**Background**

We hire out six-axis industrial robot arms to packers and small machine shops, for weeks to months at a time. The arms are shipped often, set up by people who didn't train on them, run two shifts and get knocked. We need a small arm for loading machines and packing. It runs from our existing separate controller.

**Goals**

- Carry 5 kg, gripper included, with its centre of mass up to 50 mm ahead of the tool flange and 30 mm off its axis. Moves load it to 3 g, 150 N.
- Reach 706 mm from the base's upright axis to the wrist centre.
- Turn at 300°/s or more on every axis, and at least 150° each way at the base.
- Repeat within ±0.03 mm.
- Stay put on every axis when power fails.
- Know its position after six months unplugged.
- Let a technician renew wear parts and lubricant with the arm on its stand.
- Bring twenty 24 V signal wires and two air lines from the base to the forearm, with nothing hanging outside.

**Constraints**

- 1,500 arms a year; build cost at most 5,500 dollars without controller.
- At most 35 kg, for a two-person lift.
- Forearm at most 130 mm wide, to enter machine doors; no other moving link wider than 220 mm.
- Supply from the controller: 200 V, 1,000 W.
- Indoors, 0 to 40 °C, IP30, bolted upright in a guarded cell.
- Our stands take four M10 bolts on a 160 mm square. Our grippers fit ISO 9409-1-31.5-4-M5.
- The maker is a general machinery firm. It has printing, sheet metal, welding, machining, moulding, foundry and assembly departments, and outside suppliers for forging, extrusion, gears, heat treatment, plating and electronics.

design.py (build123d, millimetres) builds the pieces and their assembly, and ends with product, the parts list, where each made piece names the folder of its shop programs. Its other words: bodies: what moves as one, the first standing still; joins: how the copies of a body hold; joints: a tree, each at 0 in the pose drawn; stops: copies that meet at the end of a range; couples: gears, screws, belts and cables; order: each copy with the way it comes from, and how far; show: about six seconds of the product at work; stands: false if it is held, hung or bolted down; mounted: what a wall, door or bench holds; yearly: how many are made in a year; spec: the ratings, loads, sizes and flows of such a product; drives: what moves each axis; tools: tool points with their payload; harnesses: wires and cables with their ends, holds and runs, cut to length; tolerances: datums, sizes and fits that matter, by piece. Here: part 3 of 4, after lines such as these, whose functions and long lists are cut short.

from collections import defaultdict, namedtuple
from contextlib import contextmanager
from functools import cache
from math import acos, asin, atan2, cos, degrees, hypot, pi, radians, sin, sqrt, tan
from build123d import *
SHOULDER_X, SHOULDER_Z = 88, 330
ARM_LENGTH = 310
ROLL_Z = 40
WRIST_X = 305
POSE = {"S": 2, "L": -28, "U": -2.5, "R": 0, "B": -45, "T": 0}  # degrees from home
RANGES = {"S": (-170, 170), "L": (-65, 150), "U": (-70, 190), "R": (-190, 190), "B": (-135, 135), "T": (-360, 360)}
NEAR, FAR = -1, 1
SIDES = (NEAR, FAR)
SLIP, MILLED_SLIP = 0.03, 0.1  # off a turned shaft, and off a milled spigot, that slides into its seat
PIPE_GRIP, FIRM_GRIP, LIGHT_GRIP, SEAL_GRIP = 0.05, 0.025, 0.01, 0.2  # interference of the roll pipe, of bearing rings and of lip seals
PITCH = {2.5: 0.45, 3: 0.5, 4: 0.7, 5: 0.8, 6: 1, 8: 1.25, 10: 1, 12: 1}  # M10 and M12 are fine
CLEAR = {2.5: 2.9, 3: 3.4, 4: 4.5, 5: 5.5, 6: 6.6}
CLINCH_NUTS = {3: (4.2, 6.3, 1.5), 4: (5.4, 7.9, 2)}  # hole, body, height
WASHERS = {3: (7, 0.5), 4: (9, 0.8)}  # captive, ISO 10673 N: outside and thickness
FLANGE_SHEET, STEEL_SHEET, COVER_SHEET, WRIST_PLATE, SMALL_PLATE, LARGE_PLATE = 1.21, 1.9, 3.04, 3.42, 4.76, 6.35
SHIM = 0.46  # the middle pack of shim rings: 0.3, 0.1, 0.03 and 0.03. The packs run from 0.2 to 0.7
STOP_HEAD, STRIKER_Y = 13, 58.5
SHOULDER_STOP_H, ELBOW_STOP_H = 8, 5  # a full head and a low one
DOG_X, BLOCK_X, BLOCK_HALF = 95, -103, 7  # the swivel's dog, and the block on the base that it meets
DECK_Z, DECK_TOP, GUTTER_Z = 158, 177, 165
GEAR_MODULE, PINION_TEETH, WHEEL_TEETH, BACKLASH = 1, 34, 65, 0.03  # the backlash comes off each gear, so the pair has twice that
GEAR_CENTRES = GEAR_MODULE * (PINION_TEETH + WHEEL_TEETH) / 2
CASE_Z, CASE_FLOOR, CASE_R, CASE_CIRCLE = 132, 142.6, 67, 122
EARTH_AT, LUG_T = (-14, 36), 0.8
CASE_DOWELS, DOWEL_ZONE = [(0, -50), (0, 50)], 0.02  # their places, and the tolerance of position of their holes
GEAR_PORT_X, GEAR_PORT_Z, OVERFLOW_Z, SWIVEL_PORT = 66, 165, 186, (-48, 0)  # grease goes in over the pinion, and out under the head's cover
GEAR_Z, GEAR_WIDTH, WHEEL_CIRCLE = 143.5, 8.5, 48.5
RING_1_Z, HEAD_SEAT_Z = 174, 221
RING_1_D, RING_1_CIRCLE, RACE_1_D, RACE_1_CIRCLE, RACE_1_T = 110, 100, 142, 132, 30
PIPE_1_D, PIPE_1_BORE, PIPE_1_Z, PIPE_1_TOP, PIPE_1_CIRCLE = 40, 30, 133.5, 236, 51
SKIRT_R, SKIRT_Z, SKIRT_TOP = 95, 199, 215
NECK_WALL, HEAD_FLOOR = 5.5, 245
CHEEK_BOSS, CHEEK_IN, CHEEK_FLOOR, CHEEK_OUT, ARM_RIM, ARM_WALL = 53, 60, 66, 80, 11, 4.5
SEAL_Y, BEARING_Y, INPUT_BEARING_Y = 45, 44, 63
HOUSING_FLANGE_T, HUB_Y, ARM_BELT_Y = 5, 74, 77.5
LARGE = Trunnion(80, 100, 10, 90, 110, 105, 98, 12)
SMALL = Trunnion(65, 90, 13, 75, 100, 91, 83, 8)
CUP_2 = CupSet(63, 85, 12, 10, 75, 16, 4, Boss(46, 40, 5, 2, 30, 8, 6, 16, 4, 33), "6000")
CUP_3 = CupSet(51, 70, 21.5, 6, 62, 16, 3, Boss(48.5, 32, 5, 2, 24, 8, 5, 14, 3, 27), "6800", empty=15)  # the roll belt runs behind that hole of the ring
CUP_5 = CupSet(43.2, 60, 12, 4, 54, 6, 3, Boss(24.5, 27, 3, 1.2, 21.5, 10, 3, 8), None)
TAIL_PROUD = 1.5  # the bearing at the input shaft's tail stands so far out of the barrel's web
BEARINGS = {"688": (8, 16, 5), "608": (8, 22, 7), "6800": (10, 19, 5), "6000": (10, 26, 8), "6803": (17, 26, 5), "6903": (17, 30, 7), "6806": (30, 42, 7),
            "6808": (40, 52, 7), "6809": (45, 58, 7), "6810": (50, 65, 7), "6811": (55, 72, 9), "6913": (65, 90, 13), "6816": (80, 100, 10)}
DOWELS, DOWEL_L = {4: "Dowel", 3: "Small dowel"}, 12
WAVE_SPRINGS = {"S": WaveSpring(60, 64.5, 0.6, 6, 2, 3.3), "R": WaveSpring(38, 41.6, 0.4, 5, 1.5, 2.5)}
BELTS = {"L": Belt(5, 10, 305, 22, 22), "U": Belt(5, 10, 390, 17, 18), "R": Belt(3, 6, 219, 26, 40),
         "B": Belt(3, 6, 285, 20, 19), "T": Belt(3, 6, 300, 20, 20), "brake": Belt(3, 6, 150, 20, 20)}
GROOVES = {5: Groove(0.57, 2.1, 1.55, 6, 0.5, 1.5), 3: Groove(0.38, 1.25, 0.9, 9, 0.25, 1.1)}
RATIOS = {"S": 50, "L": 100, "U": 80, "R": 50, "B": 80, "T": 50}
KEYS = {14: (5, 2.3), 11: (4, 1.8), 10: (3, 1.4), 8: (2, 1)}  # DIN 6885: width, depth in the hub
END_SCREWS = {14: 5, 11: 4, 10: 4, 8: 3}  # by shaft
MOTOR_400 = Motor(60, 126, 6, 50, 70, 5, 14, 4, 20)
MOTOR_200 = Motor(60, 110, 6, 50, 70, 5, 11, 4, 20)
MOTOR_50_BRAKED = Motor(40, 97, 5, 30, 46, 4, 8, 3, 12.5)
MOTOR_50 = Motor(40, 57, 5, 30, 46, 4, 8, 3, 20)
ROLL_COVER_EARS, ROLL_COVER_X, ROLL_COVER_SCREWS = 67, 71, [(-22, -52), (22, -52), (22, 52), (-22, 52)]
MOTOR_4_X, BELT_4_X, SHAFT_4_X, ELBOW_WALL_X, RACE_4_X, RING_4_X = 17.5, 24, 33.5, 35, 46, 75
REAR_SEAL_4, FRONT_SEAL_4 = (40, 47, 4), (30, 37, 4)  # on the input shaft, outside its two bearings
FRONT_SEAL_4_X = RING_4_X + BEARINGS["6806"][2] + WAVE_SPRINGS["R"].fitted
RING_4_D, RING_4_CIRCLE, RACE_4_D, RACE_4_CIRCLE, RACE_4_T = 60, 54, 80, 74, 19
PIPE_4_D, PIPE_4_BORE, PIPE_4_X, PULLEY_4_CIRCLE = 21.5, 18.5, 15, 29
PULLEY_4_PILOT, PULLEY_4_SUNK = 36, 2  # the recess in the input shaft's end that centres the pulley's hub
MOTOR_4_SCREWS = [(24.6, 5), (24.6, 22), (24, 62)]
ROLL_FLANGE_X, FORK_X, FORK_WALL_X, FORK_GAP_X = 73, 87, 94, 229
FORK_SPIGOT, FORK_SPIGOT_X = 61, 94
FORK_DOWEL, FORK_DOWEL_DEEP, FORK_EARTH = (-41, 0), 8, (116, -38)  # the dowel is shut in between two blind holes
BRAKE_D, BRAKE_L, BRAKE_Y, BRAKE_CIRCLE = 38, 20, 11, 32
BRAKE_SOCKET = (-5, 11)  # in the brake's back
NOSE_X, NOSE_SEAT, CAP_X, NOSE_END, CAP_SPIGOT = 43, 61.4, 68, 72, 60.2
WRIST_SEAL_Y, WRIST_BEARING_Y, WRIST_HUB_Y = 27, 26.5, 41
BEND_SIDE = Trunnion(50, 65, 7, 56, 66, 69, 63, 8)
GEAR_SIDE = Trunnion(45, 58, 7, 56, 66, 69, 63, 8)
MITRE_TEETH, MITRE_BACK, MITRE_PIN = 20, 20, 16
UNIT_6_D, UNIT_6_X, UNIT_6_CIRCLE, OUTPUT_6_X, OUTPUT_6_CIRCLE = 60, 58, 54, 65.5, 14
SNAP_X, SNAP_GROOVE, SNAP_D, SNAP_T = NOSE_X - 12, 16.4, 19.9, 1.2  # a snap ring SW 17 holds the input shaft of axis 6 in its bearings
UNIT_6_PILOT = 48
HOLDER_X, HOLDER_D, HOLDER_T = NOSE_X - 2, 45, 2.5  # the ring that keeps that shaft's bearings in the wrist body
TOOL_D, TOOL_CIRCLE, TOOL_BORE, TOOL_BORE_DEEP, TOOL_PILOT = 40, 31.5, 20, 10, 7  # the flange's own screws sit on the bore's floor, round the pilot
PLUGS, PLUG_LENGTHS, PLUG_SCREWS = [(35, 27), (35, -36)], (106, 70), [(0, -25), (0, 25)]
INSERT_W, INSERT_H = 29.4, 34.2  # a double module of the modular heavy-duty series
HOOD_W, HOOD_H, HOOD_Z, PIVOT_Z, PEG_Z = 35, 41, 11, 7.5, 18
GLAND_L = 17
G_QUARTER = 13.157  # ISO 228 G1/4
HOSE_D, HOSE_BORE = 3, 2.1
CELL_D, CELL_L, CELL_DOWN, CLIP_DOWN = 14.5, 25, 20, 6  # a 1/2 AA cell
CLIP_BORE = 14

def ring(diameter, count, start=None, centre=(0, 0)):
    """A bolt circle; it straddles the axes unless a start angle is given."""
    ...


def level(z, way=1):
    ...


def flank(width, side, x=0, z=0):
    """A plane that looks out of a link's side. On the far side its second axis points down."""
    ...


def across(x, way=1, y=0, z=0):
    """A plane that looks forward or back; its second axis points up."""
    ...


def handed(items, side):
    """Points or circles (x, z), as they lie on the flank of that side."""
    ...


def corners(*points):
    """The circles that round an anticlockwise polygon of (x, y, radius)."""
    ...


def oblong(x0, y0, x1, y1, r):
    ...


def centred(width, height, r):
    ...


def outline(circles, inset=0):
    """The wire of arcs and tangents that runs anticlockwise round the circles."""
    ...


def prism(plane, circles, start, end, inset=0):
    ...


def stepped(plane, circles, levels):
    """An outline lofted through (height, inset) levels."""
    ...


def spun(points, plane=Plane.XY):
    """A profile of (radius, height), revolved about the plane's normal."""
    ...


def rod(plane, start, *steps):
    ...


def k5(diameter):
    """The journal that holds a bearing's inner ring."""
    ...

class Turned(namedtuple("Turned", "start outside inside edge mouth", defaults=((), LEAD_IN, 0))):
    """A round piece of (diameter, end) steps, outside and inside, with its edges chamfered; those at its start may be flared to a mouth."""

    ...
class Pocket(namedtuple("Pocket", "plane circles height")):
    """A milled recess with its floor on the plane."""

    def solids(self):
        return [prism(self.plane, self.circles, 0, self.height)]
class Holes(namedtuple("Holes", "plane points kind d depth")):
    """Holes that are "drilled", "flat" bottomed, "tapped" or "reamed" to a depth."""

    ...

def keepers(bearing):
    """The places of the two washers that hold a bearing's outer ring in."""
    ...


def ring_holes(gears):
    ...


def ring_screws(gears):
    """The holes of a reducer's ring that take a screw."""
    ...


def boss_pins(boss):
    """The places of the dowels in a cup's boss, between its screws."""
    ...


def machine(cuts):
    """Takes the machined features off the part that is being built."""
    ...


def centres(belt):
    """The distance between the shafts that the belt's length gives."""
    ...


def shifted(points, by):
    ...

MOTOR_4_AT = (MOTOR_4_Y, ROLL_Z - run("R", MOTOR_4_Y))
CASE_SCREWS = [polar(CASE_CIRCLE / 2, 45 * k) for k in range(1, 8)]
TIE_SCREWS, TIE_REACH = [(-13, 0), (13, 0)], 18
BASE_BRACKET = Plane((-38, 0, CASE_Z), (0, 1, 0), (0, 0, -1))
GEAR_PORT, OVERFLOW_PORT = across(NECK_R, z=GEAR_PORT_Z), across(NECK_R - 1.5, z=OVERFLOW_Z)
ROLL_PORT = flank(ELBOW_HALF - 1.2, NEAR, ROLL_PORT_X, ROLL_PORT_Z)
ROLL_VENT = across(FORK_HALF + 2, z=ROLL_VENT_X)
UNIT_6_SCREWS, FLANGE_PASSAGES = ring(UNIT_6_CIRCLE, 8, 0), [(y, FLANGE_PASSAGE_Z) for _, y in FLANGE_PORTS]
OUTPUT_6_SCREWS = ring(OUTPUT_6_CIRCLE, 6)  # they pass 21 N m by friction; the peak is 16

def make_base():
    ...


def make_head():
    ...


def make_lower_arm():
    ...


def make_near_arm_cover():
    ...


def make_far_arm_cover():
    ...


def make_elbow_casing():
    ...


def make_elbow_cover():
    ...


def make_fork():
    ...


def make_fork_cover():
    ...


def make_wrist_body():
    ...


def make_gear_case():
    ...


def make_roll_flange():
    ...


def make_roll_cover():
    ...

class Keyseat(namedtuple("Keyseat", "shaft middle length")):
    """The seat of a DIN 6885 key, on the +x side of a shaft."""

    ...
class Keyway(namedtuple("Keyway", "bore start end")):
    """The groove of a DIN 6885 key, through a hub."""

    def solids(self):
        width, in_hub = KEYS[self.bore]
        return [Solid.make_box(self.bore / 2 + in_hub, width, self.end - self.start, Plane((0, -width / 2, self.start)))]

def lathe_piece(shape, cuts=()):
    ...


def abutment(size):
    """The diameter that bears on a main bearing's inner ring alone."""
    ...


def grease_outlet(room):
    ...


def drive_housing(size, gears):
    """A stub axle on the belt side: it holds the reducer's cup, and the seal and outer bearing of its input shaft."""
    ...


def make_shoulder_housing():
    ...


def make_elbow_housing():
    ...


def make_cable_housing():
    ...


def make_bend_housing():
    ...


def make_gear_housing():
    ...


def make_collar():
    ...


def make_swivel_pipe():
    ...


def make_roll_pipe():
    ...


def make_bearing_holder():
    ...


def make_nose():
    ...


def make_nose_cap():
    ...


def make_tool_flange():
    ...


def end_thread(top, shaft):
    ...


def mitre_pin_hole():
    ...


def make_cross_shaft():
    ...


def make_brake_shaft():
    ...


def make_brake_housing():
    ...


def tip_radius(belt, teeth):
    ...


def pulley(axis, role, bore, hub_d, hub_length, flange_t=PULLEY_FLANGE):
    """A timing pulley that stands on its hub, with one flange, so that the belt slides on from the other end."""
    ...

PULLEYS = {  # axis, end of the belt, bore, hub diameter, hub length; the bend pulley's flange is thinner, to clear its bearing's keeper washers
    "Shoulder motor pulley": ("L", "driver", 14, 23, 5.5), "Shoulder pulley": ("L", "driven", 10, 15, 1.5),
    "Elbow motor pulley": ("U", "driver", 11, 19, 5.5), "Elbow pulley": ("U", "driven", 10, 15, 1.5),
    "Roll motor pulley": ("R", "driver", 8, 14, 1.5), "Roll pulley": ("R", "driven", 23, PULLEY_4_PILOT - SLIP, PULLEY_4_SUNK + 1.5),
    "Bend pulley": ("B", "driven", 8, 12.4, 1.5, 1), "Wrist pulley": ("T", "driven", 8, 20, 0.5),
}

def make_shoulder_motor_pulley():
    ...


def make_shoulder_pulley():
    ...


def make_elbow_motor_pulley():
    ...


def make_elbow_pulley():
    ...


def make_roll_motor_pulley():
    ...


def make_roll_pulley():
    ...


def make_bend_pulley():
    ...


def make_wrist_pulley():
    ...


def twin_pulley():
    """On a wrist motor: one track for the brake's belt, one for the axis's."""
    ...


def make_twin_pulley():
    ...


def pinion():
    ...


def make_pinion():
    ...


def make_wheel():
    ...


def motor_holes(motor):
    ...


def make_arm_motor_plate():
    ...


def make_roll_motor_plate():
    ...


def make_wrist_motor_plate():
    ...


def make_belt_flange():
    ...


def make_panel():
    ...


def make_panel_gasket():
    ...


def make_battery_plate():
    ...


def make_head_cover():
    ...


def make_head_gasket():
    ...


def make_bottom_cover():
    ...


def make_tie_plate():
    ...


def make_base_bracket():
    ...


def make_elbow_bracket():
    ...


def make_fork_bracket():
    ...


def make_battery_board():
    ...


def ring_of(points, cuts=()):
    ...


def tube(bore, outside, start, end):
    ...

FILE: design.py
HEADS = {"ISO4762": {2.5: (4.5, 2.5, 2), 3: (5.5, 3, 2.5), 4: (7, 4, 3), 5: (8.5, 5, 4), 6: (10, 6, 5), 8: (STOP_HEAD, SHOULDER_STOP_H, 6)},
         "ISO7380": {3: (5.7, 1.65, 2), 4: (7.6, 2.2, 2.5), 5: (9.5, 2.75, 3)}, "DIN7984": {8: (STOP_HEAD, ELBOW_STOP_H, 5)},
         "ISO4026": {5: (5, 0, 2.5), 10: (10, 0, 5)}}  # diameter, height, key


def make_screw(standard, d, length):
    head, high, key = HEADS[standard][d]
    cap = [(head / 2, 0), (head / 2, 0.9 * high), (head / 2 - 0.1 * high, high)]
    dome = [(head / 2, 0), (head / 2, 0.15 * high), (0.45 * head, 0.4 * high), (0.35 * head, 0.72 * high), (0.22 * head, high)]
    crown = {"ISO7380": dome, "ISO4026": []}.get(standard, cap)
    with BuildPart() as part:
        add(spun([(0, -length), (0.39 * d, -length), (d / 2, 0.11 * d - length), (d / 2, 0), *crown, (0, high)]))
        with BuildSketch(level(high)):
            RegularPolygon(key / 2, 6, major_radius=False)
        extrude(amount=-0.55 * (high or 0.7 * d), mode=Mode.SUBTRACT)
    return part.part


def make_washer_screw(d, length):
    outside, thickness = WASHERS[d]
    with BuildPart() as part:
        add(make_screw("ISO4762", d, length))
        with BuildSketch():
            Circle(outside / 2)
        extrude(amount=-thickness)
    return part.part


BEARING_GRAMS = dict(zip(BEARINGS, (4, 12, 5, 18, 7, 17, 24, 31, 38, 50, 81, 210, 150)))


def raceway(number, play=0):
    """An inner ring's outside, with the groove by which the balls hold the two rings together."""
    bore, outside, width = BEARINGS[number]
    land, deep = bore / 2 + 0.16 * (outside - bore), 0.07 * (outside - bore)
    return [(r + play, z) for r, z in ((land, 0), (land, 0.25 * width), (land - deep, 0.35 * width), (land - deep, 0.65 * width), (land, 0.75 * width), (land, width))]


def make_inner_ring(number):
    bore, _, width = BEARINGS[number]
    return ring_of([*raceway(number), (bore / 2 + 0.3, width), (bore / 2, width - 0.3), (bore / 2, 0.3), (bore / 2 + 0.3, 0)])


def make_outer_ring(number):
    """With the balls and seals."""
    _, outside, width = BEARINGS[number]
    return ring_of([*raceway(number, 0.05), (outside / 2 - 0.3, width), (outside / 2, width - 0.3), (outside / 2, 0.3), (outside / 2 - 0.3, 0)])


def make_lip_seal(shaft, outside, width):
    r, big = shaft / 2, (outside + SEAL_GRIP) / 2
    wall = (big - r) / 4
    return ring_of([(r - 0.1, 0.3 * width), (r + 0.4, 0.1 * width), (r + wall + 0.4, 0.1 * width), (r + wall + 0.4, width - 1.5), (big - wall, width - 1.5),
                    (big - wall, 0), (big, 0), (big, width), (r + 0.5, width)])


def make_shim(size):
    """The fitter slides a joint's axles in bare, gauges its end float, and packs 0.04 more than that: the two main bearings are then preloaded.

    How the wrist's two packs share the float sets the mesh of the mitre gears.
    """
    return tube(size.journal + 0.3, abutment(size), 0, SHIM)


def make_wave_spring(spring):
    swing, count = (spring.fitted - spring.strip) / 2 + 0.1, 12 * spring.waves
    heights = [spring.fitted / 2 + swing * cos(2 * pi * k / 12) for k in range(count)]
    rims = [Edge.make_spline([(x, y, z + side * spring.strip / 2) for (x, y), z in zip(ring(d, count, 0), heights)], periodic=True, parameters=list(range(count + 1)))
            for d, side in ((spring.bore, -1), (spring.outside, -1), (spring.outside, 1), (spring.bore, 1))]
    with BuildPart() as part:
        add(Solid(Shell([Face.make_surface_from_curves(a, b) for a, b in zip(rims, rims[1:] + rims[:1])])))
    return part.part


def make_o_ring():
    with BuildPart() as part:
        Torus((39 + 1.5) / 2, 1.5 / 2)
    return part.part


def make_key(shaft, length):
    with BuildPart() as part:
        add(Keyseat(shaft, 0, length).solids())
    return part.part


def make_belt(axis):
    """The back of a toothed belt, from the motor's pulley along +x."""
    belt = BELTS[axis]
    wheels = [(0, 0, tip_radius(belt, belt.driver)), (centres(belt), 0, tip_radius(belt, belt.driven))]
    with BuildPart() as part:
        extrude(Face(outline(wheels, -GROOVES[belt.pitch].back), [outline(wheels)]), belt.width, (0, 0, 1))
    return part.part


def motor_sockets(motor):
    """The mouths of the power and encoder sockets, which look back past the encoder's cap."""
    step = motor.square / 2 - 8 - motor.length - 2
    return [(0.33 * motor.square, s * 0.16 * motor.square, step) for s in (1, -1)]


def make_motor(motor):
    half, step = motor.square / 2, motor_sockets(motor)[0][2] + 2
    with BuildPart() as part:
        with BuildSketch():
            RectangleRounded(motor.square, motor.square, 0.1 * motor.square)
        extrude(amount=step)
        add(stepped(Plane.XY, oblong(1 - half, 2 - half, 0.3 * half, half - 2, 0.4 * half), [(-motor.length, 2), (2 - motor.length, 0), (step, 0)]))
        add(rod(Plane.XY, 0, (motor.pilot, 2.5)))
        for x, y in ring(motor.circle, 4):  # flutes for the screws
            add(prism(Plane.XY, [(x, y, motor.screw), (2 * x, 2 * y, 4 * motor.screw)], -motor.length, -motor.flange_t), mode=Mode.SUBTRACT)
        for (x, y, z), (long, wide, deep) in zip(motor_sockets(motor), ((10.1, 7.1, 6), (10.2, 5.2, 4.5))):  # Micro-Fit and DF11
            add(prism(level(z), shifted(centred(wide + 1.6, long + 1.6, 0.5), (x, y)), 0, deep + 1))
            add(Solid.make_box(wide, long, deep, Plane((x - wide / 2, y - long / 2, z))), mode=Mode.SUBTRACT)
        add(rod(Plane.XY, step + 2, (motor.shaft + 0.1, step + 9), (half + 1, -11), (motor.shaft + 3.1, 3)), mode=Mode.SUBTRACT)
        machine([Holes(Plane.XY, motor_holes(motor), "flat", CLEAR[motor.screw], motor.flange_t)])
    return part.part


def make_rotor(motor):
    step = motor_sockets(motor)[0][2] + 2
    steps = [(motor.shaft, step + 9.1), (motor.square / 2, -11.1), (motor.shaft + 3, motor.shoulder), (motor.shaft - 0.01, motor.reach)]
    with BuildPart() as part:
        revolve(Turned(step + 3, steps, edge=0.3).section(), Axis.Z)
        add(Keyseat(motor.shaft, (motor.shoulder + motor.reach) / 2, motor.reach - motor.shoulder - 2).solids())
        machine([end_thread(motor.reach, motor.shaft)])
    return part.part


def roller_track(radius, middle, size):
    """The vee in which the crossed rollers of an output bearing run."""
    return [(radius, middle - size), (radius + size, middle), (radius, middle + size)]


def swivel_ring_threads():
    return [Holes(level(RING_1_Z, -1), ring(RING_1_CIRCLE, 16), "tapped", 5, 22)]


def make_swivel_ring():
    """The rigid ring gear, with the bearing's inner race."""
    low, top = HEAD_SEAT_Z - RACE_1_T, HEAD_SEAT_Z - 6
    return ring_of([(41.3, RING_1_Z), (RING_1_D / 2, RING_1_Z), (RING_1_D / 2, low - 3), (56, low - 3), *roller_track(56, low + 12, 5), (56, top),
                    (43, top), (43, low - 3), (41.3, low - 3)], swivel_ring_threads())


def make_swivel_hat():
    """The flexible hat, with the bearing's outer race."""
    low, top, pilot = HEAD_SEAT_Z - RACE_1_T, HEAD_SEAT_Z, RACE_1_D / 2 - SLIP
    return ring_of([(40.2, RING_1_Z + 1), (41, RING_1_Z + 1), (41, top - 4), (56.05, top - 4), *roller_track(56.05, low + 12, 5)[::-1], (56.05, low), (pilot, low),
                    (pilot, top), (58, top), (58, top - 3.2), (40.2, top - 3.2)], [Holes(level(top), ring(RACE_1_CIRCLE, 12), "flat", CLEAR[5], RACE_1_T)])


def swivel_wave_threads():
    return [Holes(level(DECK_Z, -1), ring(WHEEL_CIRCLE, 6), "tapped", 3, 8)]


def make_swivel_wave():
    steps = [(k5(55), RING_1_Z - 1), (60, RING_1_Z + 1.5), (80.3, RING_1_Z + 13), (48, HEAD_SEAT_Z - 3), (54, HEAD_SEAT_Z), (k5(50), HEAD_SEAT_Z + 7)]
    return lathe_piece(Turned(DECK_Z, steps, [(42, HEAD_SEAT_Z + 7)]), swivel_wave_threads())


def make_cup_ring(gears):
    top = gears.ring_y + gears.ring_t
    return lathe_piece(Turned(gears.ring_y, [(gears.ring_d, top)], [(gears.pitch_d + 0.4, top)], 0.3),
                       [Holes(level(top), ring_holes(gears), "flat", CLEAR[gears.screw], gears.ring_t)])


def make_cup(gears):
    """The flexible cup: a thin wall, a thin diaphragm, and a small boss in its middle."""
    boss, r, wall = gears.boss, gears.pitch_d / 2, 0.5
    bottom, low, rim, bore = boss.face - 1.5 * boss.pilot, boss.face - boss.thickness, (boss.d - LIGHT_GRIP) / 2, boss.circle / 2 - 0.85 * boss.screw
    holes = [Holes(level(boss.face), points, "flat", d, boss.thickness) for points, d in ((ring(boss.circle, boss.screws), CLEAR[boss.screw]), (boss_pins(boss), boss.pin)) if d]
    return ring_of([(r - wall, gears.ring_y + 1), (r, gears.ring_y + 1), (r, bottom), (rim, bottom), (rim, boss.face), (bore, boss.face), (bore, low), (rim, low),
                    (rim, bottom - wall), (r - wall, bottom - wall)], holes)


def cup_wave(gears):
    """The wave generator with its input shaft."""
    cam = (gears.pitch_d - 1.1, gears.ring_y + gears.ring_t + 1)
    if not gears.tail:
        top = WRIST_HUB_Y + 8.5
        steps = [cam, (10, WRIST_HUB_Y - 12), (k5(8), WRIST_HUB_Y - 0.2), (7.99, top)]
        return Turned(gears.ring_y + 1, steps, edge=0.3), [end_thread(top, 8), Keyseat(8, top - 4, 6)]
    top, tail = HUB_Y + 13, gears.ring_y + TAIL_PROUD
    steps = [(k5(10), tail), (12, tail + 0.5), cam, (12, INPUT_BEARING_Y), (k5(10), top)]
    return Turned(tail - BEARINGS[gears.tail][2], steps, edge=0.3), [end_thread(top, 10), Keyseat(10, top - 6.5, 10)]


def make_cup_wave(gears):
    return lathe_piece(*cup_wave(gears))


def roll_ring_threads():
    return [Holes(level(RING_4_X), ring(RING_4_CIRCLE, 16), "tapped", 3, 8)]


def make_roll_ring():
    low = RACE_4_X + 4
    return ring_of([(23.5, low), (RING_4_D / 2, low), *roller_track(RING_4_D / 2, low + 7, 3), (RING_4_D / 2, RING_4_X), (22.7, RING_4_X),
                    (22.7, RING_4_X - 7), (23.5, RING_4_X - 7)], roll_ring_threads())


def make_roll_hat():
    top, race = RACE_4_X + RACE_4_T, RING_4_D / 2 + 0.05
    return ring_of([(22, RACE_4_X + 2), (32, RACE_4_X + 2), (32, RACE_4_X), (RACE_4_D / 2, RACE_4_X), (RACE_4_D / 2, top), (race, top),
                    *roller_track(race, RACE_4_X + 11, 3)[::-1], (race, RACE_4_X + 2.5), (22.5, RACE_4_X + 2.5), (22.5, RING_4_X - 1), (22, RING_4_X - 1)],
                   [Holes(level(top), ring(RACE_4_CIRCLE, 12), "flat", CLEAR[3], RACE_4_T)])


def roll_wave_threads():
    return [Holes(level(SHAFT_4_X + PULLEY_4_SUNK, -1), ring(PULLEY_4_CIRCLE, 4), "tapped", 3, 6)]


def make_roll_wave():
    steps = [(k5(40), RACE_4_X - 1), (43, RACE_4_X + 0.5), (28, RING_4_X - 7.5), (43.9, RING_4_X - 1.5), (33, RING_4_X), (k5(30), FRONT_SEAL_4_X + 3)]
    gaps = Holes(level(RING_4_X - 1.5), ring(38.5, 12), "flat", 3, 6)  # the grease passes between the cam's balls
    inside = [(PULLEY_4_PILOT, SHAFT_4_X + PULLEY_4_SUNK), (23, steps[-1][1])]
    return lathe_piece(Turned(SHAFT_4_X, steps, inside, 0.3), [*roll_wave_threads(), gaps])


def make_flange_unit_case():
    """The ring gear, with the outer race of the flange's bearing. It is open at the rear, where its pilot closes over the bearing holder."""
    front, race = OUTPUT_6_X - 1.5, UNIT_6_X - 2
    recess, rear, shoulder = HOLDER_D / 2 + 0.3, HOLDER_X + 0.2, HOLDER_X + HOLDER_T + 0.15
    return ring_of([(recess, rear), (UNIT_6_PILOT / 2, rear), (UNIT_6_PILOT / 2, NOSE_X),
                    (UNIT_6_D / 2, NOSE_X), (UNIT_6_D / 2, UNIT_6_X), (23.8, UNIT_6_X), (23.8, front), (17.05, front),
                    *roller_track(17.05, race + 4, 2.5)[::-1], (17.05, race), (22.6, race), (22.6, NOSE_X + 6), (21.8, NOSE_X + 6), (21.8, shoulder), (recess, shoulder)],
                   [Holes(level(UNIT_6_X), UNIT_6_SCREWS, "flat", CLEAR[3], UNIT_6_X - NOSE_X)])


def flange_unit_threads():
    return [Holes(level(OUTPUT_6_X), OUTPUT_6_SCREWS, "tapped", 3, 6.5)]


def make_flange_unit_cup():
    race, r, boss = UNIT_6_X - 2, CUP_5.pitch_d / 2, CUP_5.boss.d / 2
    return ring_of([(0, race - 3), (boss, race - 3), (boss, race - 1.5), (r - 0.5, race - 1.5), (r - 0.5, NOSE_X + 1), (r, NOSE_X + 1), (r, race - 1), (boss, race - 1),
                    (boss, race), (17, race), *roller_track(17, race + 4, 2.5), (17, OUTPUT_6_X),
                    (TOOL_PILOT / 2 - 0.01, OUTPUT_6_X), (TOOL_PILOT / 2 - 0.01, OUTPUT_6_X + 3), (0, OUTPUT_6_X + 3)], flange_unit_threads())


def make_flange_unit_wave():
    journal = [(k5(17), SNAP_X - SNAP_T - 0.1), (SNAP_GROOVE, SNAP_X), (k5(17), NOSE_X - 2)]
    return lathe_piece(Turned(8, [(6, MITRE_BACK), (10, SNAP_X - 3), *journal, (19.5, NOSE_X + 1.5), (CUP_5.pitch_d - 1.1, NOSE_X + 6)], edge=0.3),
                       [mitre_pin_hole()])


def make_mitre_gear():
    """Module 1, 20 teeth; the apex of its pitch cone is the origin."""
    heel = GEAR_MODULE * MITRE_TEETH / 2

    def gap(size):
        flanks = [(-1.25, 0.45), (-0.5, 0.66), (0, 0.86), (0.5, 1.12), (1.1, 1.55)]  # height over the pitch cone, half width
        points = [(up, -half) for up, half in flanks] + flanks[::-1]
        return Wire.make_polygon([(size * (heel + up / sqrt(2)), size * half, size * (heel - up / sqrt(2))) for up, half in points])

    with BuildPart() as part:
        add(spun([(3, 7.8), (6.2, 7.8), (7.5, 6.5), (heel + 0.7, heel - 0.7), (8, heel + 2), (8, MITRE_BACK), (3, MITRE_BACK)]))
        with PolarLocations(0, MITRE_TEETH, start_angle=90 / MITRE_TEETH):
            add(Solid.make_loft([gap(0.6), gap(1.1)], ruled=True), mode=Mode.SUBTRACT)
        machine([mitre_pin_hole()])
    return part.part


def make_brake():
    return lathe_piece(Turned(BRAKE_Y - BRAKE_L, [(BRAKE_D, BRAKE_Y)], [(14.1, BRAKE_Y - 8), (27, BRAKE_Y - 4), (20, BRAKE_Y)]),
                       [Holes(level(BRAKE_Y), ring(BRAKE_CIRCLE, 3), "flat", CLEAR[2.5], BRAKE_L),
                        Pocket(level(BRAKE_Y - BRAKE_L), shifted(centred(6.2, 5.5, 0.2), BRAKE_SOCKET), 4.5)])  # JST PA


def make_brake_disc():
    low, top = BRAKE_Y - 13, BRAKE_Y - 4
    return lathe_piece(Turned(low, [(14, top - 3.9), (26, top - 0.1)], [(8, top - 0.1)], 0.3), [Keyway(8, low, top)])


def make_circlip(groove, outside, thickness):
    with BuildPart() as part:
        with BuildSketch():
            Circle(outside / 2)
            Circle(groove / 2, mode=Mode.SUBTRACT)
            Rectangle(outside, 1.5, align=(Align.MIN, Align.CENTER), mode=Mode.SUBTRACT)
        extrude(amount=thickness)
    return part.part


def lever_pins(height):
    return [rod(across(side * (HOOD_W / 2 - 0.5), side, z=height), 0, (4, 3.5)) for side in SIDES]


def make_panel_socket():
    with BuildPart() as part:
        add([prism(Plane.XY, centred(INSERT_W, INSERT_H, 2), -10, 0), prism(Plane.XY, centred(HOOD_W + 2, 58, 5), 0, 3),
             prism(Plane.XY, centred(HOOD_W, HOOD_H, 5), 3, HOOD_Z), prism(Plane.XY, centred(INSERT_W, INSERT_H, 2), HOOD_Z, HOOD_Z + 11)])
        add(lever_pins(PIVOT_Z))
        machine([Holes(level(3), PLUG_SCREWS, "flat", CLEAR[3], 3)])
    return part.part


def make_plug_hood(length):
    top = length - GLAND_L
    with BuildPart() as part:
        add(stepped(Plane.XY, centred(HOOD_W, HOOD_H, 5), [(HOOD_Z, 0), (24, 0), (27, 3), (top - 3, 3.5), (top, 4.5)]))
        add(prism(Plane.XY, centred(INSERT_W + 0.1, INSERT_H + 0.1, 2), HOOD_Z, HOOD_Z + 11), mode=Mode.SUBTRACT)
        add(lever_pins(PEG_Z))
        add(rod(level(top), -8, (20, 0)), mode=Mode.SUBTRACT)
    return part.part


def make_locking_lever():
    """A stirrup whose eyes snap onto the socket's pivots, and whose hooks swing over the hood's pegs."""
    inner, bar = HOOD_W / 2 + 0.3, HOOD_H / 2 + 1.5
    with BuildPart() as part:
        with BuildSketch(Plane.YZ):
            add(Face(outline(corners((-2.5, 3.5, 1), (6, 3.5, 2), (bar + 2, 20, 1), (bar + 2, 32, 1), (14, 30, 3), (-2.5, 23, 1)))))
            with Locations((0, PIVOT_Z), (0, PEG_Z)):
                Circle(2.03, mode=Mode.SUBTRACT)
            for height, mouth in ((PIVOT_Z, 3.3), (PEG_Z, 3.9)):
                with Locations((0, height)):
                    Rectangle(5, mouth, align=(Align.MAX, Align.CENTER), mode=Mode.SUBTRACT)
        extrude(amount=inner + 1.2, both=True)
        add(prism(Plane.XY, centred(2 * inner, 2 * bar, 1), 0, 40), mode=Mode.SUBTRACT)
    return part.part


def hexagon_fitting(flats, start, end, shape):
    with BuildPart() as part:
        with BuildSketch(level(start)):
            RegularPolygon(flats / 2, 6, major_radius=False)
        extrude(amount=end - start)
        revolve(shape._replace(inside=()).section(), Axis.Z)
        if shape.inside:
            add(rod(Plane.XY, shape.start, *shape.inside), mode=Mode.SUBTRACT)
    return part.part


def make_gland():
    return hexagon_fitting(27, 5, 13, Turned(-8, [(20, 0), (25, 3), (22, 5), (25, GLAND_L)], [(14, GLAND_L)], 1))


def make_user_socket():
    """With its dust cap on."""
    return hexagon_fitting(16, 0, 3, Turned(-9, [(12, 0), (14, 11)]))


def make_air_inlet():
    return hexagon_fitting(19, 0, 12, Turned(-16, [(9, -10), (12, 0), (18, 12)], [(HOSE_D, -5), (HOSE_BORE, 2), (G_QUARTER, 12)]))


def make_air_outlet():
    return hexagon_fitting(12, 0, 4, Turned(-12, [(8, -8), (10, 0), (11.5, 4)], [(HOSE_D, -4), (HOSE_BORE, -2), (5, 4)]))


def make_lock_nut():
    return hexagon_fitting(18, 0, 6, Turned(0, [(17, 6)], [(12, 6)]))


def make_nylon_nut(d):
    flats, hexagon, high = {3: (5.5, 2.4, 4), 4: (7, 3.2, 5)}[d]
    return hexagon_fitting(flats, 0, hexagon, Turned(0, [(flats - 0.4, high)], [(d, high)], 0.4))


def make_clinch_nut(d):
    hole, body, high = CLINCH_NUTS[d]
    return lathe_piece(Turned(-0.9, [(hole, 0), (body, high)], [(d, high)], 0))


def make_pipe_bush():
    return lathe_piece(Turned(-1.5, [(25, 4.5)], [(PIPE_4_BORE, 0), (PIPE_4_D + 0.1, 4.5)], 0.3, mouth=0.6))


def make_battery():
    return lathe_piece(Turned(-CELL_L / 2, [(CELL_D, CELL_L / 2)], edge=1))


def make_battery_clip():
    reach = CELL_DOWN - CLIP_DOWN
    with BuildPart() as part:
        with BuildSketch(Plane.YZ):
            with Locations((4, 0)):
                Rectangle(reach + 4, 2.4, align=(Align.MAX, Align.MIN))
            with Locations((-reach, CELL_D / 2 + 1.3)):
                Circle(CELL_D / 2 + 1.2)
                Circle(CLIP_BORE / 2, mode=Mode.SUBTRACT)
        extrude(amount=5, both=True)
        machine([Holes(level(2.4), [(0, 0)], "flat", CLEAR[3], 2.4)])
    return part.part


# ---------------------------------------------------------------- parts list

BLUE = "#0aa5e0 paint"
CAST, BAR, SHEET, STEEL = "aluminium A356", "aluminium 6061-T6", "steel DC01", "alloy steel 42CrMo4"
PIECES, SHAPES = {}, {}


def made(material, finish, *makers):
    for maker in makers:
        folder = maker.__name__.removeprefix("make_")
        name = folder.replace("_", " ").capitalize()
        PIECES[name], SHAPES[name] = {"folder": folder, "material": material, "finish": finish}, maker


def bought(name, what, maker, *sizes, tapped=(), **more):
    threads = [{"male": False, "d": h.d, "pitch": PITCH[h.d], "from": h.plane.from_local_coords(p), "to": h.plane.from_local_coords((*p, -h.depth))}
               for h in tapped for p in h.points]
    PIECES[name], SHAPES[name] = {"bought": what, **({"threads": threads} if threads else {}), **more}, lambda: maker(*sizes)
    return name


def thread(male, d, start, end, pitch=None):
    return {"male": male, "d": d, "pitch": pitch or PITCH[d], "from": [0, 0, start], "to": [0, 0, end]}


made(CAST, BLUE, make_base, make_head, make_lower_arm, make_near_arm_cover, make_far_arm_cover, make_elbow_casing, make_elbow_cover,
     make_fork, make_fork_cover, make_wrist_body)
made(BAR, BLUE, make_roll_cover, make_roll_flange, make_nose, make_nose_cap, make_head_cover)
made(BAR, "aluminium", make_gear_case, make_shoulder_housing, make_elbow_housing, make_cable_housing, make_bend_housing, make_gear_housing,
     make_swivel_pipe, make_roll_pipe, make_brake_housing, make_bottom_cover, make_shoulder_motor_pulley, make_shoulder_pulley,
     make_elbow_motor_pulley, make_elbow_pulley, make_roll_motor_pulley, make_roll_pulley, make_bend_pulley, make_wrist_pulley, make_twin_pulley)
made(STEEL, "steel", make_pinion, make_wheel, make_cross_shaft, make_brake_shaft, make_collar, make_bearing_holder)
made("steel C45", "brass", make_tool_flange)
made(SHEET, BLUE, make_panel, make_battery_plate)
made(SHEET, "zinc steel", make_belt_flange)
made("structural steel S355", "zinc steel", make_tie_plate, make_base_bracket, make_elbow_bracket, make_fork_bracket,
     make_arm_motor_plate, make_roll_motor_plate, make_wrist_motor_plate)
made("rubber NBR", "black rubber", make_panel_gasket, make_head_gasket)
made("FR4", "green plastic", make_battery_board)

IRON, DARK = {"finish": "steel", "material": "steel"}, {"finish": "black paint", "material": "aluminium"}
RUBBER, BRASS = {"finish": "black rubber", "material": "rubber NBR"}, {"finish": "brass", "material": "brass"}
FLUORORUBBER = {**RUBBER, "material": "rubber FKM"}
MOTORS = {"400 W": (MOTOR_400, "1.27 N m, 24 V brake", 1700), "200 W": (MOTOR_200, "0.64 N m, 24 V brake", 1400),
          "50 W braked": (MOTOR_50_BRAKED, "0.16 N m, 24 V brake", 600), "50 W": (MOTOR_50, "0.16 N m", 300)}
for power, (frame, rating, grams) in MOTORS.items():
    unit = f"AC servo motor 200 V {power.removesuffix(' braked')}, {rating}, 6000 rpm, absolute encoder"
    bought(f"Motor {power}", unit, make_motor, frame, grams=0.8 * grams, **DARK)
    bought(f"Rotor {power}", unit, make_rotor, frame, tapped=[end_thread(frame.reach, frame.shaft)], grams=0.2 * grams, **IRON)

unit = "strain wave reducer, hat type with crossed-roller bearing, size 32, ratio 50, special hollow shaft of bore 42"
bought("Circular spline S", unit, make_swivel_ring, tapped=swivel_ring_threads(), grams=700, **IRON)
bought("Flexspline S", unit, make_swivel_hat, grams=870, **IRON)
bought("Wave generator S", unit, make_swivel_wave, tapped=swivel_wave_threads(), grams=400, **IRON)
for axis, gears, size in (("L", CUP_2, "size 25"), ("U", CUP_3, "size 20"), ("B", CUP_5, "flat size 17")):
    unit = f"strain wave reducer, cup set with special input shaft, {size}, ratio {RATIOS[axis]}"
    bought(f"Circular spline {axis}", unit, make_cup_ring, gears, **IRON)
    bought(f"Flexspline {axis}", unit, make_cup, gears, **IRON)
    bought(f"Wave generator {axis}", unit, make_cup_wave, gears, tapped=cup_wave(gears)[1][:1], **IRON)
unit = "strain wave reducer, hat type with crossed-roller bearing, size 17, ratio 50, special hollow shaft of bore 23"
bought("Circular spline R", unit, make_roll_ring, tapped=roll_ring_threads(), grams=180, **IRON)
bought("Flexspline R", unit, make_roll_hat, grams=250, **IRON)
bought("Wave generator R", unit, make_roll_wave, tapped=roll_wave_threads(), grams=130, **IRON)
unit = "strain wave reducer, cup set in a special case with crossed-roller bearing, flat size 17, ratio 50"
bought("Circular spline T", unit, make_flange_unit_case, grams=180, **IRON)
bought("Flexspline T", unit, make_flange_unit_cup, tapped=flange_unit_threads(), grams=90, **IRON)
bought("Wave generator T", unit, make_flange_unit_wave, grams=65, **IRON)

unit = "spring-applied holding brake 24 V 5 W, 0.25 N m, with two-pin socket"
bought("Brake", unit, make_brake, grams=110, **IRON)
bought("Brake disc", unit, make_brake_disc, grams=15, **IRON)
bought("Mitre gear", "stock mitre gear, module 1, 20 teeth, hardened, bore 6", make_mitre_gear, **IRON)
bought("Spring pin", "spring pin ISO 8752 2x16", tube, 1.2, 2, -16.5, -0.5, **IRON)
for size, title in DOWELS.items():
    bought(title, f"ISO2338 {size}x{DOWEL_L}", lathe_piece, Turned(0, [(size, DOWEL_L)], edge=0.1 * size))
for title, size in (("Arm shim", SMALL), ("Bend shim", BEND_SIDE), ("Gear shim", GEAR_SIDE)):
    unit = f"pack of precision shim rings {size.journal + 0.3}x{abutment(size)}, from a stock of 0.02, 0.03, 0.05, 0.1, 0.2 and 0.3 thick"
    bought(title, unit, make_shim, size, finish="steel", material="stainless spring steel 301")
for axis, size in WAVE_SPRINGS.items():
    unit = f"wave spring washer for bearing preload {size.bore}x{size.outside}x{size.strip}, free height {size.free}"
    bought(f"Wave spring {axis}", unit, make_wave_spring, size, flexible=True, finish="blackened steel", material="spring steel")
bought("Circlip", "circlip DIN 471 10x1", make_circlip, 9.6, 13.4, 1, flexible=True, **IRON)
bought("Snap ring", "snap ring for shafts SW 17x1.2, a circlip without lugs", make_circlip, SNAP_GROOVE, SNAP_D, SNAP_T, flexible=True, **IRON)
bought("O-ring", "ORING 39x1.5", make_o_ring)
bought("Stop bolt", "low head cap screw DIN 7984 M8x16", make_screw, "DIN7984", 8, 16, threads=[thread(True, 8, 0, -16)], finish=BLUE, material="steel")
bought("Locking lever", "locking lever of a heavy-duty connector", make_locking_lever, finish="brass", material="spring steel")
for use, length, code in zip(("Power", "Encoder"), PLUG_LENGTHS, "AB"):
    unit = f"modular heavy-duty connector pair, double module of 42 crimp contacts with leading earth contacts, 250 V 10 A, code {code}"
    bought(f"{use} socket", unit, make_panel_socket, finish=BLUE, material="aluminium", grams=60)
    bought(f"{use} plug", unit, make_plug_hood, length, threads=[thread(False, 20, length - GLAND_L, length - GLAND_L - 8, 1.5)], finish=BLUE, material="aluminium", grams=70)
bought("Gland", "cable gland M20x1.5, brass", make_gland, threads=[thread(True, 20, 0, -8, 1.5)], grams=35, **BRASS)
bought("User socket", "round panel socket, 10 pins, with dust cap", make_user_socket, threads=[thread(True, 12, 0, -9)], grams=12, **DARK)
bought("Air inlet", "bulkhead fitting M12x1, G1/4 port to 3 mm push-in", make_air_inlet, threads=[thread(True, 12, 0, -10), thread(False, G_QUARTER, 12, 2, 1.337)], **BRASS)
bought("Air outlet", "bulkhead fitting, M5 to 3 mm push-in", make_air_outlet, threads=[thread(True, 10, 0, -8), thread(False, 5, 4, -2)], **BRASS)
bought("Lock nut", "ISO4035 M12x1", make_lock_nut)
bought("Blanking plug", "blanking plug for an 11 mm hole", lathe_piece, Turned(-4, [(11.4, 0), (12.5, 1)], edge=0.3), finish=BLUE, material="rubber EPDM")
for size in (3, 4):
    bought(f"Clinch nut M{size}", f"CLINCH M{size}", make_clinch_nut, size)
    bought(f"Stud M{size}", f"STUD M{size}x10", lathe_piece, Turned(0, [(size, 10)], edge=0))
    bought(f"Nut M{size}", f"ISO10511 M{size}", make_nylon_nut, size)
bought("Keeper washer", "large washer ISO 7093 3.2x9x0.8", tube, 3.2, 9, 0, 0.8, **IRON)
bought("Pipe bush", "push-on insulating bush for 21.5 mm conduit", make_pipe_bush, finish="white plastic", material="PA6")
bought("Standoff", "STANDOFF M3x8", tube, 3, 4.2, 0, 8)
bought("Battery", "lithium battery 1/2 AA 3.6 V, not rechargeable, with leads", make_battery, finish="dark grey plastic", material="steel", grams=10)
bought("Battery clip", "nylon P-clip 14 mm", make_battery_clip, flexible=True, finish="white plastic", material="PA6")

# ---------------------------------------------------------------- assembly, step by step

FLOOR = Location()
HEAD = Rot(0, 0, POSE["S"])
ARM = HEAD * Pos(SHOULDER_X, 0, SHOULDER_Z) * Rot(0, POSE["L"], 0)
ELBOW = ARM * Pos(0, 0, ARM_LENGTH) * Rot(0, -POSE["U"], 0)
FORE = ELBOW * Pos(0, 0, ROLL_Z) * Rot(POSE["R"], 0, 0)
WRIST = FORE * Pos(WRIST_X, 0, 0) * Rot(0, -POSE["B"], 0)
TOOL = WRIST * Rot(POSE["T"], 0, 0)
OVER = Rot(180, 0, 0)
PLACES, BODIES, JOINS, JOINTS, COUPLES, STEPS = defaultdict(list), {"base": []}, [], [], [], [[]]


def way(place, direction=(0, 0, 1)):
    return (place * Pos(direction)).position - place.position


def up(place, height):
    return place * Pos(0, 0, height)


def fit(name, body, *places):
    """Adds copies of a piece to a body, and gives their names."""
    names = [f"{name}-{len(PLACES[name]) + k + 1}" for k in range(len(places))]
    PLACES[name] += places
    BODIES.setdefault(body, []).extend(names)
    return names


def step(names, place, travel, direction=(0, 0, 1)):
    STEPS[-1].append({"put": names, "from": way(place, direction) * (1 if travel > 0 else -1), "travel": abs(travel)})
    return names


def put(name, body, place, travel=0, direction=(0, 0, 1)):
    """One copy in a step of its own. It comes along its own z; with a negative travel, from below."""
    names = fit(name, body, place)
    if travel:
        step(names, place, travel, direction)
    else:
        STEPS[-1].append({"put": names})
    return names[0]


@contextmanager
def bench(name, place, travel, direction=(0, 0, 1)):
    """What is put inside this block is built aside, and then goes in as one."""
    STEPS.append([])
    yield
    steps = STEPS.pop()
    STEPS[-1].append({"group": name, "steps": steps})
    step([f"@{name}"], place, travel, direction)


def screws(kind, d, length, body, place, points=((0, 0),), painted=False):
    """All go in with threadlocker; where they or their flange close a grease chamber, with sealant.

    Cap screws are class 12.9. On the reducers they clamp degreased faces, crosswise: M3 with 2 N m, M4 4.5, M5 9 and M6 15. Elsewhere they take two thirds of that.
    """
    standard = {"Cap": "ISO4762", "Button": "ISO7380", "Plug": "ISO4026"}[kind]
    name = bought(f"{kind} screw M{d}x{length}", f"{standard} M{d}x{length}", make_screw, standard, d, length, finish=BLUE if kind == "Button" or painted else "blackened steel")
    return step(fit(name, body, *(place * Pos(p) for p in points)), place, length + 3)


def slot_screws(d, length, body, place, points):
    """They clamp a motor plate, on washers that bridge its slots, while a spring gauge pulls the belt tight."""
    thickness = WASHERS[d][1]
    name = bought(f"Cap screw with washer M{d}x{length}", f"socket head cap screw M{d}x{length} with captive hardened washer, ISO 10644", make_washer_screw, d, length,
                  threads=[thread(True, d, -thickness, -length)], finish="blackened steel", material="steel")
    step(fit(name, body, *(place * Pos(*p, thickness) for p in points)), place, length + 3)


def bearing(number, place, travel, inner_body, outer_body):
    """The large ones are C3; a tight seat and the preload take that clearance up. The open ones run in the reducers' grease."""
    kind = "open" if number in ("6811", "6808", "6806") else "sealed"
    what = f"BEARING {number}" if BEARINGS[number][1] <= 30 else "{} ball bearing {} C3, {}x{}x{}".format(kind, number, *BEARINGS[number])
    inner = fit(bought(f"Bearing {number} inner", what, make_inner_ring, number, grams=0.3 * BEARING_GRAMS[number], **IRON), inner_body, place)
    outer = fit(bought(f"Bearing {number} outer", what, make_outer_ring, number, grams=0.7 * BEARING_GRAMS[number], **IRON), outer_body, place)
    return step(inner + outer, place, travel)


def pressed(rings, shaft=None, housing=None):
    """A ring whose seat isn't named has a sliding fit."""
    JOINS.extend([copy, seat, "press"] for copy, seat in zip(rings, (shaft, housing)) if seat)


def lip_seal(sizes, body, place, housing, travel=30, rubber=RUBBER):
    size = "x".join(map(str, sizes))
    JOINS.append([put(bought(f"Lip seal {size}", f"rotary shaft seal {size}", make_lip_seal, *sizes, **rubber), body, place, travel), housing, "press"])


def keep(number, body, face):
    step(fit("Keeper washer", body, *(face * Pos(point) for point in keepers(number))), face, 15)
    screws("Button", 3, 6, body, up(face, 0.8), keepers(number))


def key(seat, body, place):
    width = KEYS[seat.shaft][0]
    size = f"{width}x{width}x{seat.length}"
    put(bought(f"Key {size}", f"parallel key DIN 6885 {size}", make_key, seat.shaft, seat.length, **IRON), body, up(place, seat.middle), 4, (1, 0, 0))


def placed(copy):
    piece, count = copy.rsplit("-", 1)
    return piece, PLACES[piece][int(count) - 1]


def body_of(copy):
    return next(name for name, members in BODIES.items() if copy in members)


def end_screw(hub, washer=None):
    """Clamps a keyed hub on its shaft, under a washer of that size or else under a belt flange."""
    piece, place = placed(hub)
    body = body_of(hub)
    shape, _ = pulley(*PULLEYS[piece]) if piece in PULLEYS else pinion() if piece == "Pinion" else twin_pulley()
    (bore, top), = shape.inside
    d, disc, thick = END_SCREWS[bore], "Belt flange", FLANGE_SHEET
    if washer:
        thick = 1.5 if d == 5 else 1.25
        disc = bought(f"Washer M{d}x{washer}", f"large washer {d + 0.3}x{washer}x{thick}", tube, d + 0.3, washer, 0, thick, **IRON)
    put(disc, body, up(place, top), 10)
    screws("Button", d, 2 * d, body, up(place, top + thick))


def hinge(name, on, moves, place, direction=(0, 0, 1)):
    limits = {"range": [end - POSE[name] for end in RANGES[name]]} if name in RANGES else {}
    JOINTS.append({"name": name, "type": "hinge", "on": on, "moves": moves, "at": place.position, "axis": way(place, direction), **limits})


def belt_drive(axis, body, start, end, follows, drive, wheels):
    """A belt from the motor's pulley to the driven one."""
    belt, along = BELTS[axis], (start.inverse() * end).position
    name = bought(f"Belt {belt.length}", f"timing belt {belt.length}-{belt.pitch}M-{belt.width}", make_belt, axis, finish="black rubber", material="rubber CR")
    names = fit(name, body, start * Rot(0, 0, degrees(atan2(along.Y, along.X))))
    if axis == "R":
        STEPS[-1].append({"put": names, "in_place": "threaded"})  # an endless belt, flexed over its pulleys by hand
    else:
        step(names, start, 25)
    COUPLES.append({"follows": follows, "drive": drive, "between": wheels, "belt": names[0]})


def servo(axis, power, body, place, travel, length, turn=0):
    """The case is turned so that its sockets lie toward the harness."""
    frame = MOTORS[power][0]
    names = step(fit(f"Motor {power}", body, place * Rot(0, 0, turn)) + fit(f"Rotor {power}", f"{axis} rotor", place), place, travel)
    screws("Cap", frame.screw, length, body, up(place, -frame.flange_t) * OVER, handed(motor_holes(frame), FAR))
    hinge(f"{axis} rotor", body, f"{axis} rotor", place)
    SERVOS[axis] = names, frame


def reducer(axis, ring_on, cup_on, carrier, place, travel, middle):
    """A strain wave gear. Its ring and its cup each go to a (body, place); the wave generator turns on the carrier."""
    gears = fit(f"Circular spline {axis}", *ring_on) + fit(f"Flexspline {axis}", *cup_on) if ring_on else []  # those of a cup set go in at steps of their own
    wave = fit(f"Wave generator {axis}", f"{axis} input", place)
    step(gears + wave, place, travel)
    hinge(f"{axis} input", carrier, f"{axis} input", up(place, middle))
    joint = next(j for j in JOINTS if j["name"] == axis)
    sense = round(way(place).dot(joint["axis"])) * (1 if carrier == joint["on"] else -1)
    ratio = RATIOS[axis] + 1 if cup_on[0] == carrier else -RATIOS[axis]
    output = f"Circular spline {axis}-1" if cup_on[0] == joint["on"] else f"Flexspline {axis}-1"
    COUPLES.append({"follows": f"{axis} input", "drive": axis, "ratio": sense * ratio, "between": [wave[0], output], "unit": True})
    return wave[0]


def screw_cup_in(axis, gears, housing, body, place):
    """The cup goes into its housing's pilot and is screwed down in full view; the wave generator follows."""
    boss, (room, _), (_, top) = gears.boss, housing.inside[0], housing.inside[-1]
    screws("Plug", 5, 5, body, up(place, top), grease_outlet(room))
    put(f"Flexspline {axis}", body, place, -30)
    screws("Cap", boss.screw, boss.length, body, up(place, boss.face - boss.thickness) * OVER, ring(boss.circle, boss.screws))
    return reducer(axis, None, (body, place), body, place, -85, top - 4)


SERVOS, TIES, BRAKES, EARTHS = {}, {}, {}, {}
hinge("S", "base", "head", up(HEAD, SKIRT_Z))
hinge("L", "head", "lower arm", ARM, (0, 1, 0))
hinge("U", "lower arm", "elbow", ELBOW, (0, -1, 0))
hinge("R", "elbow", "forearm", FORE * Pos(RACE_4_X + 11, 0, 0), (1, 0, 0))
hinge("B", "forearm", "wrist", WRIST, (0, -1, 0))
hinge("T", "wrist", "flange", TOOL * Pos(UNIT_6_X + 2, 0, 0), (1, 0, 0))


def build_swivel():
    put("Base", "base", FLOOR)
    for port in (GEAR_PORT, OVERFLOW_PORT):
        screws("Button", 5, 6, "base", port.location)
    with bench("head", FLOOR, 90):
        put("Head", "head", HEAD)
        screws("Plug", 5, 5, "head", up(HEAD, HEAD_FLOOR), [SWIVEL_PORT])
        screws("Cap", 8, 16, "head", up(HEAD, SKIRT_Z) * OVER, [(DOG_X, 0)], painted=True)  # its head is the swivel's stop dog
        put("O-ring", "head", up(HEAD, PIPE_1_TOP - 0.6), -50)
        put("Swivel pipe", "head", HEAD, -50)
        screws("Cap", 3, 8, "head", up(HEAD, PIPE_1_TOP - 3.5) * OVER, ring(PIPE_1_CIRCLE, 4))
        put("Wave spring S", "head", up(HEAD, HEAD_SEAT_Z + BEARINGS["6810"][2]), -110)
        with bench("swivel reducer", FLOOR, -110):
            wave = reducer("S", ("base", FLOOR), ("head", HEAD), "base", FLOOR, 20, SKIRT_Z)
            pressed(bearing("6811", up(FLOOR, RING_1_Z - 10), -25, "S input", "base"), wave)
            pressed(bearing("6810", up(HEAD, HEAD_SEAT_Z), 20, "S input", "head"), wave)
        screws("Cap", 5, 40, "head", up(HEAD, HEAD_SEAT_Z - RACE_1_T) * OVER, ring(RACE_1_CIRCLE, 12))
    screws("Cap", 5, 30, "base", up(FLOOR, DECK_Z + 5.5) * OVER, ring(RING_1_CIRCLE, 16))
    gear = put("Wheel", "S input", Rot(0, 0, 180), -170)
    screws("Cap", 3, 16, "S input", up(FLOOR, GEAR_Z + 3.5) * OVER, ring(WHEEL_CIRCLE, 6))
    motor = Pos(GEAR_CENTRES, 0, 0) * Rot(0, 0, 180)
    with bench("swivel drive", FLOOR, -170):
        case = put("Gear case", "base", FLOOR)
        JOINS.extend([put("Dowel", "base", Pos(*point, DECK_Z - 6), 15), case, "press"] for point in CASE_DOWELS)
        lip_seal((PIPE_1_D, 52, 8), "base", up(FLOOR, CASE_FLOOR) * OVER, case, -30)
        lip_seal((25, 35, 6), "base", up(motor, CASE_FLOOR) * OVER, case, -30, FLUORORUBBER)
        servo("S", "400 W", "base", up(motor, CASE_Z), -30, 12)
        small = put("Pinion", "S rotor", motor, 30)
        end_screw(small, 20)
    COUPLES.append({"follows": "S rotor", "drive": "S input", "ratio": -WHEEL_TEETH / PINION_TEETH, "between": [small, gear]})
    screws("Cap", 4, 16, "base", up(FLOOR, CASE_Z + 18) * OVER, CASE_SCREWS)
    TIES["base"] = put("Base bracket", "base", BASE_BRACKET.location, 140)
    screws("Button", 4, 8, "base", up(BASE_BRACKET.location, STEEL_SHEET), TIE_SCREWS)
    EARTHS["base"], = screws("Button", 4, 6, "base", level(CASE_Z - LUG_T, -1).location, [EARTH_AT])


def load_barrel(axis, casting, body, frame, size, gears, screw_length):
    """The reducer's ring, bearings and seals go into the barrel of the head or of the elbow."""
    near, far = (frame * flank(0, side).location for side in SIDES)
    put(f"Circular spline {axis}", body, near, 50)
    screws("Cap", gears.screw, screw_length, body, up(near, gears.ring_y + gears.ring_t), ring_screws(gears))
    for place, trunnion in ((near, size), (far, SMALL)):
        pressed(bearing("6816" if trunnion == LARGE else "6913", up(place, BEARING_Y - trunnion.width), 70, "lower arm", body), housing=casting)
        lip_seal((trunnion.land, trunnion.seal, 7), body, up(place, SEAL_Y), casting, 50)


def hang_barrel(axis, casting, frame, housing, size, gears):
    """The two housings are fitted out on the bench, and slid by hand through the cheeks into the barrel's bearings, with paste against fretting.

    Nothing is pressed on the way: the fitter rocks the housing and turns the input shaft until the cup's teeth slip into the ring's.
    """
    near, far, shaft = frame * flank(0, NEAR).location, frame * flank(0, FAR).location, f"{axis} input"
    face = CHEEK_FLOOR + HOUSING_FLANGE_T
    with bench(f"{axis} cartridge", near, 85):
        driving = put(housing, "lower arm", near)
        lip_seal((12, 16, 3), "lower arm", up(near, INPUT_BEARING_Y - 3.5), driving)
        for point in boss_pins(gears.boss):
            JOINS.append([put(DOWELS[gears.boss.pin], "lower arm", near * Pos(*point, gears.boss.face - gears.boss.thickness), -30), driving, "press"])
        wave = screw_cup_in(axis, gears, drive_housing(size, gears)[0], "lower arm", near)
        pressed(bearing("6000", up(near, INPUT_BEARING_Y), 30, shaft, "lower arm"), wave, driving)
        keep("6000", "lower arm", up(near, face))
        tail = up(near, gears.ring_y + TAIL_PROUD - BEARINGS[gears.tail][2])
        pressed(bearing(gears.tail, tail, -15, shaft, body_of(casting)), wave)
    screws("Cap", 4, 12, "lower arm", up(near, face), ring(size.circle, size.screws))
    with bench(f"{axis} cable housing", far, 65):
        put("Cable housing", "lower arm", far)
        put("Arm shim", "lower arm", up(far, BEARING_Y), -20)
    screws("Cap", 4, 12, "lower arm", up(far, face), ring(SMALL.circle, SMALL.screws))
    put("Collar", shaft, near, 25)
    key(cup_wave(gears)[1][1], shaft, near)


def build_roll():
    """Axis 4, in the elbow casing."""
    fixed, turning = ELBOW * across(0, z=ROLL_Z).location, FORE * across(0).location
    motor = ELBOW * across(MOTOR_4_X, 1, *MOTOR_4_AT).location * Rot(0, 0, -90)
    lip_seal(REAR_SEAL_4, "elbow", up(fixed, SHAFT_4_X + REAR_SEAL_4[2]) * OVER, "Elbow casing-1", -40)
    with bench("roll reducer", fixed, 60):
        wave = reducer("R", ("forearm", turning), ("elbow", fixed), "elbow", fixed, 20, RACE_4_X + 11)
        pressed(bearing("6808", up(fixed, RACE_4_X - 8), -20, "R input", "elbow"), wave)
        pressed(bearing("6806", up(turning, RING_4_X), 20, "R input", "forearm"), wave)
        large = put("Roll pulley", "R input", up(fixed, SHAFT_4_X + PULLEY_4_SUNK) * OVER, 20)
        screws("Cap", 3, 16, "R input", up(fixed, SHAFT_4_X - 10) * OVER, ring(PULLEY_4_CIRCLE, 4))
    screws("Cap", 3, 25, "elbow", up(fixed, RACE_4_X + RACE_4_T), ring(RACE_4_CIRCLE, 12))
    # The belt is hung on the large pulley first. The motor's pulley has no front flange and slides into the loop, in sight through the far bore.
    belt_drive("R", "elbow", up(motor, BELT_4_X - MOTOR_4_X), fixed, "R rotor", "R input", ["Roll motor pulley-1", large])
    with bench("roll motor", fixed, -120):
        put("Roll motor plate", "elbow", ELBOW * across(MOTOR_4_X).location)
        servo("R", "50 W braked", "elbow", motor, -20, 10)
        end_screw(put("Roll motor pulley", "R rotor", up(motor, MOTOR_50.shoulder), 25), 15)
    slot_screws(3, 12, "elbow", ELBOW * across(MOTOR_4_X, -1).location, [(-y, z) for y, z in MOTOR_4_SCREWS])
    screws("Plug", 5, 5, "elbow", ELBOW * ROLL_PORT.location)
    put("Roll cover", "elbow", fixed, 30)
    screws("Cap", 5, 16, "elbow", up(fixed, ROLL_COVER_EARS), ROLL_COVER_SCREWS, painted=True)
    with bench("roll flange", turning, 80):
        flange = put("Roll flange", "forearm", turning)
        pipe = put("Roll pipe", "forearm", turning, 85)
        dowel = put("Dowel", "forearm", turning * Pos(*FORK_DOWEL, FORK_X - FORK_DOWEL_DEEP), 15)
        screws("Plug", 5, 5, "forearm", turning * ROLL_VENT.location)
        lip_seal(FRONT_SEAL_4, "forearm", up(turning, FRONT_SEAL_4_X), flange, -80)
        put("Wave spring R", "forearm", up(turning, FRONT_SEAL_4_X - WAVE_SPRINGS["R"].fitted), -80)
    JOINS.extend([[pipe, flange, "press"], [dowel, flange, "press"], [put("Pipe bush", "forearm", up(turning, PIPE_4_X), -90), pipe, "glue"]])
    face, holes = up(turning, FORK_SPIGOT_X), ring(RING_4_CIRCLE, 16)
    screws("Cap", 3, 25, "forearm", face, holes[:11] + holes[13:])
    TIES["forearm"] = put("Fork bracket", "forearm", face * Pos(0, -RING_4_CIRCLE / 2), 20)
    screws("Cap", 3, 25, "forearm", up(face, STEEL_SHEET), holes[11:13])
